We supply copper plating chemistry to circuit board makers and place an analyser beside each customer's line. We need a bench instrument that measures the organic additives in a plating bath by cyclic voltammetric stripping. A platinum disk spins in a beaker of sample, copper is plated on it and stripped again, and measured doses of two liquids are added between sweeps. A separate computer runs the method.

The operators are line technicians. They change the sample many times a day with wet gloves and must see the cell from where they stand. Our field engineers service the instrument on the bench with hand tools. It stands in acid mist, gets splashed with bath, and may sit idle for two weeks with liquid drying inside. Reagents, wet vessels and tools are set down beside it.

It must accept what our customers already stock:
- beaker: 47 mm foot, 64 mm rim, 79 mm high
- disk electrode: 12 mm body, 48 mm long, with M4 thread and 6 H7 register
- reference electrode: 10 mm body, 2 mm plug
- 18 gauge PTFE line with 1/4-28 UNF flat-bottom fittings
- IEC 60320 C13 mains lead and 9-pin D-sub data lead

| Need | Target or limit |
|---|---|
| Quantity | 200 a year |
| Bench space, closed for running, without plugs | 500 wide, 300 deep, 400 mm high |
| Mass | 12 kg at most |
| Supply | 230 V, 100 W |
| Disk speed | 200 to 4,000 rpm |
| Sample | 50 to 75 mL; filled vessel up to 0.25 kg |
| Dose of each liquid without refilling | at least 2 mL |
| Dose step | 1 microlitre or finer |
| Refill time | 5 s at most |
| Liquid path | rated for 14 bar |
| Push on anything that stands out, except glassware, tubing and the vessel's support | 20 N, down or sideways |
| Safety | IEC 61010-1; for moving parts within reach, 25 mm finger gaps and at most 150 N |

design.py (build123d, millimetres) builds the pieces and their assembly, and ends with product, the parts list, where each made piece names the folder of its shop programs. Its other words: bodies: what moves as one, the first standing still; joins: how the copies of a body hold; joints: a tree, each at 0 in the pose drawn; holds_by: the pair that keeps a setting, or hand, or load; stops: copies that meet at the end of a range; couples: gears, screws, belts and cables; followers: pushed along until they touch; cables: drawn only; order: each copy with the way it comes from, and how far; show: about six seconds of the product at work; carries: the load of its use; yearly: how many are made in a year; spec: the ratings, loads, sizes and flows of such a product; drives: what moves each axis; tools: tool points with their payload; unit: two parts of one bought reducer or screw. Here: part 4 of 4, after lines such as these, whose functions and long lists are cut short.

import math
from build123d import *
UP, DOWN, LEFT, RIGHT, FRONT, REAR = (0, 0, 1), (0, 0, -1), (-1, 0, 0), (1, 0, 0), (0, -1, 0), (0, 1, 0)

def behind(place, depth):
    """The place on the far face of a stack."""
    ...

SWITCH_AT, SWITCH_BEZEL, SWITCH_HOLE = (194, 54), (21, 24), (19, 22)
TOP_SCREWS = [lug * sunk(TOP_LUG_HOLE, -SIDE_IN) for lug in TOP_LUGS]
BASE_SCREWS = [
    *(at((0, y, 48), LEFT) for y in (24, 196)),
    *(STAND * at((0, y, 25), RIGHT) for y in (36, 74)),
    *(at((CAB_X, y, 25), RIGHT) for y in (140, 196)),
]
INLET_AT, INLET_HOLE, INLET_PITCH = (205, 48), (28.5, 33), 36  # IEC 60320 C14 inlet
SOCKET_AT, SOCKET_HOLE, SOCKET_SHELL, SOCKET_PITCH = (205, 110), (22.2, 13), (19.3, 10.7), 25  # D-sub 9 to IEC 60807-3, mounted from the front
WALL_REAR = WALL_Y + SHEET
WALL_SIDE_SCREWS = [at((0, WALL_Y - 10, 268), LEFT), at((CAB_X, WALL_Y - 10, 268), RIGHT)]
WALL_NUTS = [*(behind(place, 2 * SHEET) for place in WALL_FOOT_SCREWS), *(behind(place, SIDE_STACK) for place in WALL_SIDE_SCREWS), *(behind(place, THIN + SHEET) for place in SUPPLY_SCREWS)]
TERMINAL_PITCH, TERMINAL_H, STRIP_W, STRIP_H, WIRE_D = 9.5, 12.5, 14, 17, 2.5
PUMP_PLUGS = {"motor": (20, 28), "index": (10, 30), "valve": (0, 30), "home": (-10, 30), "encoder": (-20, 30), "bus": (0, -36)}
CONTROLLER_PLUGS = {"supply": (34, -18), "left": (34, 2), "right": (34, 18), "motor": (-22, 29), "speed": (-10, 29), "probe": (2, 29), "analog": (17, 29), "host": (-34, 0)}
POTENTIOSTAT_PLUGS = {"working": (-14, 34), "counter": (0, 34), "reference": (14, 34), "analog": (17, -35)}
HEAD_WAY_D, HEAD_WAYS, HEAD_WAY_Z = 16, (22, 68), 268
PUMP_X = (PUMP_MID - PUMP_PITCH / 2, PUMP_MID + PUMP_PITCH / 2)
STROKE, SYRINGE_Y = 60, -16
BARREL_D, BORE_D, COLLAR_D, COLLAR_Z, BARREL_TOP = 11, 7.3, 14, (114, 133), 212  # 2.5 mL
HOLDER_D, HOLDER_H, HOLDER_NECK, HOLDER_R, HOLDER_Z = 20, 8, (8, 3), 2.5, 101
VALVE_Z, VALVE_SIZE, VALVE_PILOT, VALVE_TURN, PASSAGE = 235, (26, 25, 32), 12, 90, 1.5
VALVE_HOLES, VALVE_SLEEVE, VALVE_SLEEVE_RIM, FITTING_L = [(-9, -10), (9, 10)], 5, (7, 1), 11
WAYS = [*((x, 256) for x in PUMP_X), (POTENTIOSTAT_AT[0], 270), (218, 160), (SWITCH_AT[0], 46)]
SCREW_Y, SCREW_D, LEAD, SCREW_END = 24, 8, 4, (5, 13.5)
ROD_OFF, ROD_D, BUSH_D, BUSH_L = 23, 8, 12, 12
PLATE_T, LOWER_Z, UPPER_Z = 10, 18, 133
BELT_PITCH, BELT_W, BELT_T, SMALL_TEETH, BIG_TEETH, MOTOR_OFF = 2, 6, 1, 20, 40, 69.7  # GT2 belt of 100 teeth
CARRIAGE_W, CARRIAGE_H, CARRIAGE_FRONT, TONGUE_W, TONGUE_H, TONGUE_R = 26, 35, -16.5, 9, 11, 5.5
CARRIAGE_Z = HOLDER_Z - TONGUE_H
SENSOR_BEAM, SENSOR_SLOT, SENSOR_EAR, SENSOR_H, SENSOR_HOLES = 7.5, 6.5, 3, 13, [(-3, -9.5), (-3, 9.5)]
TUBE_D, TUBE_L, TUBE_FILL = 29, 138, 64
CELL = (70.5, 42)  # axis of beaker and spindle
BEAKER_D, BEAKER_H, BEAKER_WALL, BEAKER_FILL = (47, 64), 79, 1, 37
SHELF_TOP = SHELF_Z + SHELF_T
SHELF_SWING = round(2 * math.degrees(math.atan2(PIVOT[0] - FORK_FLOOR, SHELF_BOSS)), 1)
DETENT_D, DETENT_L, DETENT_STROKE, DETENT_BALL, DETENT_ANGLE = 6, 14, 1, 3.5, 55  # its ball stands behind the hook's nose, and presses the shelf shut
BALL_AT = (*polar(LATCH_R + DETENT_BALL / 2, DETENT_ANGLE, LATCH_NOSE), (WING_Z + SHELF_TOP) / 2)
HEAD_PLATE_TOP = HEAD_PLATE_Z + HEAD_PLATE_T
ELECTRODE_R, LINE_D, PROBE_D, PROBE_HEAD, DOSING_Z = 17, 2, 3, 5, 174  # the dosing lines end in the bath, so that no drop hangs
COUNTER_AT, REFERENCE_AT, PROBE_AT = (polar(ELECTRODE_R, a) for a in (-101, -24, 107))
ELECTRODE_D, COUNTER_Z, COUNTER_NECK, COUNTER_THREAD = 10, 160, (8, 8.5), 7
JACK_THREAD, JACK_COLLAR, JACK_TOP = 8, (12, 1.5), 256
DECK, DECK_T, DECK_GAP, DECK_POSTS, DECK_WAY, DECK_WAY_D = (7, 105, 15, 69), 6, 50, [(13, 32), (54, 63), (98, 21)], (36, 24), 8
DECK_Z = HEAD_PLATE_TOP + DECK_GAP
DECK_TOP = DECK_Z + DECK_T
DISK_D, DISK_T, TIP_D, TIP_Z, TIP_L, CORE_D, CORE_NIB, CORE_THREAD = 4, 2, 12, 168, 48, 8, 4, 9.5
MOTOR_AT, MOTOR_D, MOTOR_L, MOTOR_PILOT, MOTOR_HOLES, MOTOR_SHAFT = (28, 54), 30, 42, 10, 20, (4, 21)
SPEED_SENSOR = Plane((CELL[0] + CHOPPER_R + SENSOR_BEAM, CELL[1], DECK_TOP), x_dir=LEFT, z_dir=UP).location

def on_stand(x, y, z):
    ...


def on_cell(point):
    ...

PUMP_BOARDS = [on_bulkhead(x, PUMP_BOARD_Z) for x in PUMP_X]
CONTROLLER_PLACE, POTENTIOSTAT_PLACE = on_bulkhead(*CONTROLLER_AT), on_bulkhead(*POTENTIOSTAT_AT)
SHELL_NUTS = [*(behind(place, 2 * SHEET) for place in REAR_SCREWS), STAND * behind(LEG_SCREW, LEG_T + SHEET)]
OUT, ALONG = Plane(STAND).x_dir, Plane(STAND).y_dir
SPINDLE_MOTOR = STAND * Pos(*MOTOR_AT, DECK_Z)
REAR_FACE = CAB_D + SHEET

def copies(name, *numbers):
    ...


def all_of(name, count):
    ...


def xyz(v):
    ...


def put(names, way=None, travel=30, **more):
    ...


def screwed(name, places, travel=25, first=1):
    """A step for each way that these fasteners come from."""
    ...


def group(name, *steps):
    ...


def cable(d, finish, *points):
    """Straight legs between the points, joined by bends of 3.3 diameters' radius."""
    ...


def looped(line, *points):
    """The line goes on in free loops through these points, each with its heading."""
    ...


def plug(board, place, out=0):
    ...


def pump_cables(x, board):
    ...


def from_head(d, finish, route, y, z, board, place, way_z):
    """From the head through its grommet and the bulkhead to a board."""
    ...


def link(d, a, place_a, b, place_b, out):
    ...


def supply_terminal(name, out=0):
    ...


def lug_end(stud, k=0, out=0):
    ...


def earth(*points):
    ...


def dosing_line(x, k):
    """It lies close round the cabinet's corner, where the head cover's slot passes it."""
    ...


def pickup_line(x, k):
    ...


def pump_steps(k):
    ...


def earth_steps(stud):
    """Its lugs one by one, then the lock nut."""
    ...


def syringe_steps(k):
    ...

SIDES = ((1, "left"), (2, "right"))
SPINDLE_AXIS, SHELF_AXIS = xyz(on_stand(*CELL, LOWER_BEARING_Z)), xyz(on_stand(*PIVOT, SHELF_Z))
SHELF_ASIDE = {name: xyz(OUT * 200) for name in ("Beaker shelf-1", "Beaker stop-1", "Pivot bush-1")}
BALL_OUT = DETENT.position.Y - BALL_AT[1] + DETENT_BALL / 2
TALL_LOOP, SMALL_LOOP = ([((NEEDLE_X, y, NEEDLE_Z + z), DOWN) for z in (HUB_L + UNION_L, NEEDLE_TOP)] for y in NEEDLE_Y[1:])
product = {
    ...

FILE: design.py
    "bodies": {
        "frame": [],
        **{f"{side} carriage": [*(f"{name}-{k}" for name in ("Carriage", "Lead nut", "Home flag", "Plunger holder", "Holder screw", "Syringe plunger")),
                                *copies("Bush", 2 * k - 1, 2 * k), *copies("Nut screw", 2 * k - 1, 2 * k)] for k, side in SIDES},
        **{f"{side} screw": [f"Lead screw-{k}", f"Bearing nut-{k}", f"Big pulley-{k}", f"Big pulley screw-{k}", *copies("Inner ring", k, k + 2)] for k, side in SIDES},
        **{f"{side} rotor": [f"Stepper shaft-{k}", f"Small pulley-{k}", f"Small pulley screw-{k}"] for k, side in SIDES},
        **{f"{side} plug": [f"Valve plug-{k}", f"Valve slider-{k}", f"Valve coupling-{k}", f"Coupling screw-{k}", f"Valve motor shaft-{k}"] for k, side in SIDES},
        "spindle": ["Spindle shaft-1", "Slinger-1", "Electrode sheath-1", "Electrode core-1", "Platinum disk-1", "Spindle pulley-1", *all_of("Spindle set screw", 2), "Connector rotor-1", "Nose inner ring-1", "Inner ring-5"],
        "spindle rotor": ["Spindle motor shaft-1", "Motor pulley-1", "Motor set screw-1"],
        # The beaker is listed with the frame, but stands on the shelf: the user holds it, swings the shelf aside and lowers it off the electrodes
        "shelf": ["Beaker shelf-1", "Beaker stop-1", "Pivot bush-1"],
        "detent ball": ["Detent ball-1"],
    },
    "joins": [
        *([name, "Cabinet top-1", "weld"] for name in all_of("Top lug", 4)),  # spot welds
        *([f"Top nut-{k}", f"Top lug-{k}", "press"] for k in range(1, 5)),
        *([name, host, "press"] for host, names in (
            ("Cabinet shell-1", all_of("Shell nut", 7)), ("Base-1", all_of("Base nut", 6) + all_of("Floor nut", 8) + all_of("Earth stud", 2)),
            ("Bulkhead-1", all_of("Bulkhead nut", 7) + all_of("Standoff", 16) + ["Clamp standoff-1"]), ("Pump panel-1", all_of("Panel stud", 2)), ("Rear panel-1", ["Cover stud-1"]), ("Cabinet top-1", ["Cover stud-2"]),
            ("Spindle shaft-1", ["Slinger-1", "Nose inner ring-1", "Inner ring-5"]), ("Beaker shelf-1", ["Pivot bush-1"]), ("Motor deck-1", ["Cable bush-1"])) for name in names),
        *([name, f"{host}-{k}", "press"] for k in (1, 2) for host, names in (
            ("Lower plate", [f"Plate dowel-{2 * k - 1}"]), ("Upper plate", [f"Plate dowel-{2 * k}"]),
            ("Carriage", [f"Home flag-{k}", *copies("Bush", 2 * k - 1, 2 * k)]), ("Lead screw", copies("Inner ring", k, k + 2))) for name in names),
        # These are pushed on by hand and pull off again: the plugs' springs, the O-rings and the soft caps grip
        ["Banana plug-1", "Banana jack-1", "press"], ["Counter electrode-1", "Counter seal-1", "press"],
        ["Reference electrode-1", "Reference jack-1", "press"], ["Reference electrode-1", "Electrode seal-1", "press"],
        ["Connector cap-1", "Connector body-1", "press"], ["Switch boot-1", "Power switch-1", "press"], ["Inlet boot-1", "Mains inlet-1", "press"],
        *([f"Needle sleeve-{k}", f"Needle-{k}", "press"] for k in (1, 2)),

        ["Line guide-1", "Needle shelf-1", "glue"],
        *([f"Cable clip-{3 * k - j}", f"Upper plate-{k}", "glue"] for k in (1, 2) for j in range(3)),
        ["Power switch-1", "Cabinet shell-1", "snap"],
        *([name, "Bulkhead-1", "snap"] for name in all_of("Bulkhead grommet", 5)), *([name, "Cabinet shell-1", "snap"] for name in all_of("Head grommet", 2)),
        ["Left tray-1", "Left carrier-1", "rests"], ["Right tray-1", "Right carrier-1", "rests"], ["Reagent tube-1", "Left tray-1", "rests"],
        ["Reagent-1", "Reagent tube-1", "rests"], ["Bath sample-1", "Beaker-1", "rests"], *([name, "Needle shelf-1", "rests"] for name in all_of("Needle hub", 2)),
    ],
    "joints": [
        *(joint for (k, side), x in zip(SIDES, PUMP_X) for joint in (
            {"name": f"{side} plunger", "type": "slide", "on": "frame", "moves": f"{side} carriage", "at": [x, SCREW_Y + ROD_OFF, CARRIAGE_Z + CARRIAGE_H / 2], "axis": UP, "range": [-STROKE, 0]},
            {"name": f"{side} screw", "type": "hinge", "on": "frame", "moves": f"{side} screw", "at": [x, SCREW_Y, UPPER_Z], "axis": UP},
            {"name": f"{side} rotor", "type": "hinge", "on": "frame", "moves": f"{side} rotor", "at": [x, SCREW_Y + MOTOR_OFF, UPPER_Z], "axis": UP},
            {"name": f"{side} valve", "type": "hinge", "on": "frame", "moves": f"{side} plug", "at": [x, SYRINGE_Y, VALVE_Z], "axis": REAR, "range": [0, VALVE_TURN]})),
        {"name": "spindle", "type": "hinge", "on": "frame", "moves": "spindle", "at": SPINDLE_AXIS, "axis": UP},
        {"name": "spindle rotor", "type": "hinge", "on": "frame", "moves": "spindle rotor", "at": xyz(SPINDLE_MOTOR.position), "axis": UP},
        {"name": "shelf", "type": "hinge", "on": "frame", "moves": "shelf", "at": SHELF_AXIS, "axis": DOWN, "range": [0, SHELF_SWING], "holds_by": ["Friction washer-1", "Beaker shelf-1"]},
        {"name": "detent", "type": "slide", "on": "frame", "moves": "detent ball", "at": xyz(on_stand(*BALL_AT)), "axis": xyz(ALONG), "range": [round(BALL_OUT - DETENT_STROKE, 2), round(BALL_OUT, 2)]},
    ],
    # Shut, the ball holds the shelf with about 0.6 N m, or 6 N at its far corner; the friction washer keeps it where it is swung to.
    "followers": [{"joint": "detent", "between": ["Detent ball-1", "Beaker shelf-1"], "toward": -1}],
    "stops": [{"joint": "shelf", "at": angle, "between": ["Beaker shelf-1", "Shelf bracket-1"]} for angle in (0, SHELF_SWING)],
    "couples": [
        *(couple for k, side in SIDES for couple in (
            {"follows": f"{side} screw", "drive": f"{side} plunger", "ratio": -360 / LEAD, "between": [f"Lead screw-{k}", f"Lead nut-{k}"], "unit": True},
            {"follows": f"{side} rotor", "drive": f"{side} screw", "between": [f"Small pulley-{k}", f"Big pulley-{k}"], "belt": f"Pump belt-{k}"})),
        {"follows": "spindle rotor", "drive": "spindle", "between": ["Motor pulley-1", "Spindle pulley-1"], "belt": "Spindle belt-1"},
    ],
    "drives": [
        # Plunger: 2 mm and 1,600 microsteps to a turn of the motor, 0.05 microlitre a step, 900 rpm at full speed. The home flag breaks its beam 1.5 mm under the top.
        # Filling: the sense resistors cap the current at 0.86 A. With friction of 0.10 in screw and bushes the plunger stalls at 109 N; with 0.08 and 0.05 at 135 N, or 144 N at the slot.
        # Dosing and homing: the direction signal itself cuts that to 35 %, 38 to 47 N or 11.3 bar at most, under the 14 bar of syringe and valve; the encoder then stops the move.
        # The processor takes the same 35 % wherever the tongue is within 25 mm of the slot's lower end. The screw doesn't lock itself.
        *({"joint": f"{side} plunger", "by": [f"Stepper-{k}", f"Stepper shaft-{k}"], "rated": 105, "peak": 135, "speed": 30} for k, side in SIDES),
        *({"joint": f"{side} valve", "by": [f"Valve motor-{k}", f"Valve motor shaft-{k}"], "rated": 0.2, "peak": 0.3, "speed": 200} for k, side in SIDES),
        {"joint": "spindle", "by": ["Spindle motor-1", "Spindle motor shaft-1"], "rated": 0.028, "peak": 0.06, "speed": 30000},
    ],
    "tools": [
        *({"on": f"Plunger holder-{k}", "at": [x, SYRINGE_Y, HOLDER_Z + HOLDER_H], "payload_kg": 10} for k, x in enumerate(PUMP_X, 1)),
        {"on": "Electrode sheath-1", "at": xyz(on_stand(*CELL, TIP_Z)), "payload_kg": 0.02},
    ],
    # Mains, 230 V 0.5 A: inlet with its fuses -> two-pole switch -> supply. The switch is the stop, and cuts every drive.
    # L and N are held twice at each end: by the boots at inlet and switch, and by the twin clamp beside the supply's covered terminals.
    # Earth: inlet -> its own stud in the base. From the second stud -> supply, rear panel and hood; from the hood's screw -> top and pump panel. The coat is masked under each lug.
    # That stud is also the one place where 0 V is bonded to earth, from the supply's spare minus terminal: mains on the 24 V side opens the inlet's fuse.
    # 24 V, 4.2 A from the supply -> controller, and there by a fuse each -> two pump buses (1 A, T1.5A), spindle bridge (T1.5A), potentiostat (0.2 A, T0.5A) and its own regulator (T0.5A).
    # 5 V, 0.5 A: a regulator on each board. +12 V and -12 V, 84 mA: a converter on the potentiostat.
    # Steppers (0.86 A at most down, 0.3 A up): the TMC2226 of their pump board; valve motors (0.3 A): its A4988; by the motor and valve cables.
    # Encoders, home and index barriers: inputs of their pump board, by the encoder, home and index cables.
    # Spindle motor (0.8 A): the controller's DRV8871, which limits it to 2.1 A, through a fuse T1A; speed barrier and temperature probe: its inputs; all by the rear head grommet.
    # Working, counter and reference electrode: the potentiostat, by screened leads through the front head grommet; a relay opens the counter lead.
    # No two sockets of a board take the same plug, but for the two pump buses, which may be swapped.
    "cables": [
        # The leads to rear panel and top have loops, so that these can be drawn off and unplugged.
        *(cable(WIRE_D, colour, (INLET_AT[0] + dx, REAR_FACE - 44, INLET_AT[1] + 3), (INLET_AT[0] + dx, 166, INLET_AT[1] + 3), (242 + dx / 2, 166, 28 + dx / 2), (242 + dx / 2, 145, 28 + dx / 2),
                (SWITCH_AT[0] + 16 + dx / 2, 145, WAYS[4][1]), (SWITCH_AT[0] + 16 + dx / 2, 105, WAYS[4][1]),
                (SWITCH_AT[0] + math.copysign(4, dx), 50, SWITCH_AT[1] + 5), (SWITCH_AT[0] + math.copysign(4, dx), 24, SWITCH_AT[1] + 5)) for dx, colour in ((7, "brown rubber"), (-7, "blue rubber"))),
        *(cable(WIRE_D, colour, (SWITCH_AT[0] + dx, 24, SWITCH_AT[1] - 5), (SWITCH_AT[0] + dx, 50, SWITCH_AT[1] - 5), (SWITCH_AT[0] + dx, 100, WAYS[4][1] + dx * 0.75), (SWITCH_AT[0] + dx, WALL_REAR + TERMINAL_H, WAYS[4][1] + dx * 0.75),
                supply_terminal(name, 20), supply_terminal(name)) for dx, name, colour in ((-4, "L", "brown rubber"), (4, "N", "blue rubber"))),
        earth((INLET_AT[0], REAR_FACE - 44, INLET_AT[1] + 7), (INLET_AT[0], 158, INLET_AT[1] + 7), (INLET_AT[0], 158, lug_end("inlet").Z), lug_end("inlet", 0, 17), lug_end("inlet")),
        earth(lug_end("base"), lug_end("base", 0, 9), lug_end("base", 0, 9) + (0, 0, 86), lug_end("rear", 0, 21), lug_end("rear")),
        earth(lug_end("base", 1), lug_end("base", 1, 12), Vector(supply_terminal("PE", 16)) + (0, 25, -10), supply_terminal("PE", 16), supply_terminal("PE")),
        earth(lug_end("base", 2), lug_end("base", 2, 12), (172, 142, WAYS[4][1] - 2), (172, 108, WAYS[4][1] - 2), (215, 85, 80), lug_end("hood", 0, 22), lug_end("hood")),
        earth(lug_end("base", 3), lug_end("base", 3, 10), lug_end("base", 3, 10) + (-10, 0, 58), supply_terminal("-", 16), supply_terminal("-")),
        earth(lug_end("hood", 1), lug_end("hood", 1, 30), (205, 20, 240), (188, 60, 200), lug_end("top", 0, 17), lug_end("top")),
        earth(lug_end("hood", 2), lug_end("hood", 2, 12), lug_end("panel", 0, 42) - (0, 0, 89), lug_end("panel", 0, 42), lug_end("panel")),
        *(cable(WIRE_D, colour, supply_terminal(name), supply_terminal(name, 14), Vector(supply_terminal(name, 14)) + (0, 22, 0), plug(CONTROLLER_PLACE, CONTROLLER_PLUGS["supply"], 19.4) + (0, 0, dz),
                plug(CONTROLLER_PLACE, CONTROLLER_PLUGS["supply"]) + (0, 0, dz)) for name, dz, colour in (("--", -2, "black rubber"), ("+", 2, "red rubber"))),
        *(line for x, board in zip(PUMP_X, PUMP_BOARDS) for line in pump_cables(x, board)),
        link(4, PUMP_BOARDS[0], PUMP_PLUGS["bus"], CONTROLLER_PLACE, CONTROLLER_PLUGS["left"], 36),
        link(4, PUMP_BOARDS[1], PUMP_PLUGS["bus"], CONTROLLER_PLACE, CONTROLLER_PLUGS["right"], 26),
        link(4, POTENTIOSTAT_PLACE, POTENTIOSTAT_PLUGS["analog"], CONTROLLER_PLACE, CONTROLLER_PLUGS["analog"], 22),
        cable(3, "grey rubber", plug(CONTROLLER_PLACE, CONTROLLER_PLUGS["host"]), plug(CONTROLLER_PLACE, CONTROLLER_PLUGS["host"], 32), plug(CONTROLLER_PLACE, CONTROLLER_PLUGS["host"], 32) + (0, 0, 40),
              (SOCKET_AT[0], 190, SOCKET_AT[1] + 40), (SOCKET_AT[0], 190, SOCKET_AT[1]), (SOCKET_AT[0], REAR_FACE - 9, SOCKET_AT[1])),
        from_head(2.5, "black rubber", [(CELL[0] - 6.5, CELL[1], 347), (44, CELL[1], 347), (*DECK_WAY, 335), (*DECK_WAY, 280)], HEAD_WAYS[0] + 2.5, HEAD_WAY_Z - 1.5, POTENTIOSTAT_PLACE, POTENTIOSTAT_PLUGS["working"], WAYS[2][1]),
        from_head(2.5, "black rubber", [(*on_cell(COUNTER_AT), JACK_TOP), (*on_cell(COUNTER_AT), 276), (50, 20, 275)], HEAD_WAYS[0], HEAD_WAY_Z + 2.5, POTENTIOSTAT_PLACE, POTENTIOSTAT_PLUGS["counter"], WAYS[2][1]),
        from_head(2.5, "black rubber", [(*on_cell(REFERENCE_AT), JACK_TOP), (*on_cell(REFERENCE_AT), 277), (78, 16, 277), (40, 16, 272)], HEAD_WAYS[0] - 2.5, HEAD_WAY_Z - 1.5, POTENTIOSTAT_PLACE,
                  POTENTIOSTAT_PLUGS["reference"], WAYS[2][1]),
        *(from_head(1.6, colour, [(MOTOR_AT[0] - MOTOR_D / 2 - 1, MOTOR_AT[1] + 2 * side, DECK_Z - MOTOR_L + 5)], HEAD_WAYS[1] - 3.5, HEAD_WAY_Z - side, CONTROLLER_PLACE,
                    (CONTROLLER_PLUGS["motor"][0], CONTROLLER_PLUGS["motor"][1] + side), WAYS[3][1] + side) for side, colour in ((1.2, "red rubber"), (-1.2, "black rubber"))),
        from_head(3, "grey rubber", [(SPEED_SENSOR.position.X + 3, CELL[1], DECK_TOP + SENSOR_H), (SPEED_SENSOR.position.X + 3, CELL[1], 326), (94, 75, 326), (94, 75, 272), (30, 75, 272)], HEAD_WAYS[1] + 1, HEAD_WAY_Z + 2.5,
                  CONTROLLER_PLACE, CONTROLLER_PLUGS["speed"], WAYS[3][1]),
        from_head(2, "white plastic", [(*on_cell(PROBE_AT), HEAD_PLATE_TOP + PROBE_HEAD), (*on_cell(PROBE_AT), 262), (on_cell(PROBE_AT)[0], 76, 262), (30, 76, 264)], HEAD_WAYS[1] + 2.5, HEAD_WAY_Z - 2,
                  CONTROLLER_PLACE, CONTROLLER_PLUGS["probe"], WAYS[3][1]),
        # The 18 gauge PTFE lines are tubes, not cables. The second needle's bottle is the user's
        *(dosing_line(x, k) for k, x in enumerate(PUMP_X)),
        # Each pickup line has over 200 mm between guide and sleeve, so that its needle lifts out of the reagent tube without a pull on the line.
        looped(pickup_line(PUMP_X[0], 0), ((-30, 102, 268), (-0.3, 0, 1)), ((-30, 104, 320), (-0.05, 0, 1)), ((-38, 112, 352), (-0.3, 0.8, 0.5)), ((-47, 126, 336), (0, 0.1, -1)), ((-39, 113, 302), (0.2, -0.3, -1)), *TALL_LOOP),
        looped(pickup_line(PUMP_X[1], 1), ((-24, 118, 252), (-0.4, 1, 0)), ((-28, 170, 257), (0.2, 1, 0.1)), ((-12, 208, 270), (0.1, 0, 1)), ((-23, 184, 290), (-0.4, -1, 0.4)), ((-33, 157, 297), (-0.3, -1, 0)), *SMALL_LOOP),
    ],
    "order": [
        put("Cabinet shell-1"), *screwed("Shell nut", SHELL_NUTS, 10),
        put(all_of("Head grommet", 2), OUT, 10), put("Power switch-1", FRONT, 30), put("Switch boot-1", REAR, 20),
        put("Needle shelf-1", LEFT), put(all_of("Needle shelf screw", 2), RIGHT, 15), put("Line guide-1", UP),
        group("cheeks", put("Front cheek-1"), put("Tie bar-1", ALONG), put("Tie screw-1", -ALONG), put("Rear cheek-1", ALONG), put("Tie screw-2", ALONG)),
        group("shelf", put("Beaker shelf-1"), put("Pivot bush-1", DOWN, 10), put("Beaker stop-1", UP, 10)),
        group("bracket", put("Shelf bracket-1"), put("@shelf", OUT, 30), put("Friction washer-1", UP, 15), put("Pivot screw-1", UP), put(["Detent-1", "Detent ball-1"], ALONG, 20)),
        put("@cheeks", OUT), put(all_of("Cheek screw", 4), -OUT, 15), put("@bracket", OUT), put("Leg screw-1", OUT, 15), put(all_of("Bracket screw", 2), -OUT, 15),
        put("Earth screw-1", OUT, 15), *earth_steps("hood"),
        *pump_steps(1), *pump_steps(2),
        group("panel", put("Pump panel-1"), put(all_of("Panel stud", 2), FRONT, 15)),
        group("valve drives", put("Valve motor plate-1"), *(put([f"Valve motor-{k}", f"Valve motor shaft-{k}"], REAR) for k in (1, 2)), put(all_of("Valve motor screw", 4), FRONT),
              put(all_of("Valve coupling", 2), FRONT), put(all_of("Coupling screw", 2), RIGHT, 10)),
        group("pump module", put("Pump chassis-1"), put("@pump 1", REAR, 40), put("@pump 2", REAR, 40), put(all_of("Plate screw", 8), FRONT),
              put(all_of("Motor plate post", 3), REAR), put(all_of("Post screw", 3), FRONT), put("@panel", FRONT, 40), put("Panel nut-1", REAR, 10), *earth_steps("panel"),
              put("Cover post-1", FRONT), put("Cover post screw-1", REAR, 15), put(all_of("Valve slider", 2), REAR, 10), put("@valve drives", REAR, 40), put(all_of("Motor plate screw", 3), REAR),
              put(copies("Light barrier", 1, 2), RIGHT, 12), put(copies("Light barrier", 3, 4), UP, 20), put(all_of("Pump sensor screw", 8), REAR, 10)),
        put("@pump module", path=[[0, 55, 0], [0, 0, -290]]), put(all_of("Chassis screw", 4), FRONT),
        group("bulkhead", put("Bulkhead-1"), *screwed("Bulkhead nut", WALL_NUTS, 10), put([*all_of("Standoff", 16), "Clamp standoff-1"], FRONT, 15),
              put(all_of("Bulkhead grommet", 5), REAR, 10), put(["Power supply-1", "Terminal cover-1"], REAR), put(all_of("Supply screw", 2), REAR, 40), put("Mains clamp-1", REAR), put("Clamp screw-1", REAR),
              put([*all_of("Pump board", 2), "Controller board-1", "Potentiostat board-1"], REAR), put(all_of("Board screw", 12), REAR), put(all_of("Shield post", 4), REAR),
              put("Shield-1", REAR, 40), put(all_of("Shield screw", 4), REAR)),
        group("base", put("Base-1"), *screwed("Base nut", [behind(place, 0) for place in BASE_SCREWS], 10), put(all_of("Floor nut", 8), UP, 10), put(all_of("Earth stud", 2), DOWN, 15),
              *earth_steps("inlet"), *earth_steps("base"), put("@bulkhead", UP, 60), put(all_of("Bulkhead screw", 3), DOWN, 10),
              put(all_of("Foot", 4), DOWN, 10), put(all_of("Foot screw", 4), DOWN), put(["Left carrier-1", "Right carrier-1"], DOWN, 45), put(all_of("Carrier screw", 4), DOWN, 10)),
        put("@base", DOWN, 290), put(all_of("Pump foot screw", 2), DOWN, 12), *screwed("Hood screw", BASE_SCREWS + WALL_SIDE_SCREWS, 8),
        group("shaft", put("Spindle shaft-1"), put(["Nose outer ring-1", "Nose inner ring-1"], DOWN, 55), put(["Outer ring-5", "Inner ring-5"], UP, 40)),
        group("deck", put("Motor deck-1"), put("Cable bush-1", UP, 12), put("Spindle sleeve-1", DOWN), put("@shaft", UP, 110), put("Preload washer-3", UP), put("Bearing cap-1", UP), put(all_of("Sleeve screw", 2), UP),
              put("Slinger-1", DOWN, 45), put(["Spindle motor-1", "Spindle motor shaft-1"], DOWN), put(all_of("Spindle motor screw", 2), UP),
              put(["Spindle pulley-1", "Motor pulley-1"], UP), put(["Spindle set screw-1", "Motor set screw-1"], OUT, 8), put("Spindle belt-1", in_place="wound"),
              put("Light barrier-5", OUT, 15), put(all_of("Speed sensor screw", 2), UP), put(["Connector rotor-1", "Connector body-1"], UP, 15), put("Spindle set screw-2", OUT, 8), put("Tether post-1", UP, 15),
              put("Connector cap-1", UP, 15), put("Tether screw-1", UP)),
        group("electrode holder", put("Electrode holder-1"), put(["Electrode seal-1", "Counter seal-1"], UP, 10)),
        put("Head plate-1", OUT, 40), put(all_of("Head plate screw", 4), UP, 20), put(["Banana jack-1", "Reference jack-1"], DOWN, 25), put("@electrode holder", DOWN, 15), put(all_of("Electrode holder screw", 3), UP),
        put("Temperature probe-1", UP, 85), put(all_of("Deck post", 3), UP, 15),
        put("@deck", UP, 90), put(all_of("Deck screw", 3), UP),
        put("Head cover-1", UP, 130), put(all_of("Head cover screw", 2), ALONG, 12),
        # The shelf is swung aside for the electrodes and for the beaker
        group("counter electrode", put("Counter electrode-1"), put("Banana plug-1", UP, 10)),
        put(["Electrode sheath-1", "Electrode core-1", "Platinum disk-1"], DOWN, 15), put("@counter electrode", DOWN, 25, aside=SHELF_ASIDE), put("Reference electrode-1", DOWN, 25, aside=SHELF_ASIDE),
        group("rear", put("Rear panel-1"), put("Cover stud-1", REAR, 15), *earth_steps("rear"), put(["Mains inlet-1", "Data socket-1"], REAR, 50),
              put(all_of("Inlet screw", 2) + all_of("Socket screw", 2), REAR), put(all_of("Rear nut", 4), FRONT, 10), put("Inlet boot-1", FRONT)),
        put("@rear", REAR, 60), put(all_of("Rear screw", 6), REAR),
        *(group(f"lug {k}", put(f"Top lug-{k}"), *screwed("Top nut", [behind(place, 0)], 10, k)) for k, place in enumerate(TOP_SCREWS, 1)),
        group("top", put("Cabinet top-1"), *(put(f"@lug {k}", DOWN, 10) for k in range(1, 5)), put("Cover stud-2", UP, 15), *earth_steps("top")),
        put("@top", UP, 30), *screwed("Top screw", TOP_SCREWS, 8),
        put("Guard bar-1", FRONT, 20), put(all_of("Guard bar screw", 2), FRONT),
        *syringe_steps(1), *syringe_steps(2), put(all_of("Valve screw", 4), FRONT, 35), put(all_of("Holder screw", 2), DOWN, 20),
        put("Plunger guard-1", FRONT, 45), put(all_of("Guard screw", 4), FRONT, 12), put("Valve cover-1", FRONT, 45), put("Cover knob-1", FRONT, 15),
        put("Left tray-1", path=[[0, 0, 8], [-1.2, 0, 0], [0, 0, 22], [-80, 0, 0]]),
        group("reagent", put("Reagent tube-1"), put("Reagent-1", UP, TUBE_L)), put("@reagent", path=[[0, 0, 12], [-60, 0, 0]]),
        *(group(f"needle {k}", put([f"Needle-{k}", f"Needle hub-{k}"]), put(f"Needle sleeve-{k}", UP, 25)) for k in (1, 2)), *(put(f"@needle {k}", UP, 210) for k in (1, 2)),
        group("cell", put("Beaker-1"), put("Bath sample-1", UP, BEAKER_H)), put("@cell", path=[[0, 0, COUNTER_Z - SHELF_TOP - BEAKER_H - 3], xyz(OUT * 90)], aside=SHELF_ASIDE),
        put("Right tray-1", path=[[0, 0, 32], xyz(OUT * 120)]),
    ],
    "show": [
        {"move": {"left valve": VALVE_TURN, "right valve": VALVE_TURN, "spindle": 360}, "seconds": 0.5},
        {"move": {"left plunger": -STROKE, "right plunger": -STROKE, "spindle": 1800}, "seconds": 2, "steady": True},
        {"move": {"left valve": 0, "right valve": 0, "spindle": 2160}, "seconds": 0.5},
        {"move": {"left plunger": 0, "right plunger": -STROKE / 2, "spindle": 3600}, "seconds": 2, "steady": True},
        {"move": {"right plunger": 0, "spindle": 4320}, "seconds": 1, "steady": True},
    ],
    "carries": [{"on": ["Beaker shelf-1"], "newtons": 3}],
    "spec": {
        "grams": 11000,
        "volts": 230, "watts": 100,
        "flows": [{"of": "water", "bar": 14, "bore": 1.2, "in": [x, SYRINGE_Y, BARREL_TOP + 2], "out": [x + way * (VALVE_SIZE[0] / 2 + FITTING_L - 1), SYRINGE_Y, VALVE_Z],
                   "open": {f"{side} valve": turn}, "shut": {f"{side} valve": VALVE_TURN - turn}} for (_, side), x in zip(SIDES, PUMP_X) for way, turn in ((1, 0), (-1, VALVE_TURN))],
    },
}
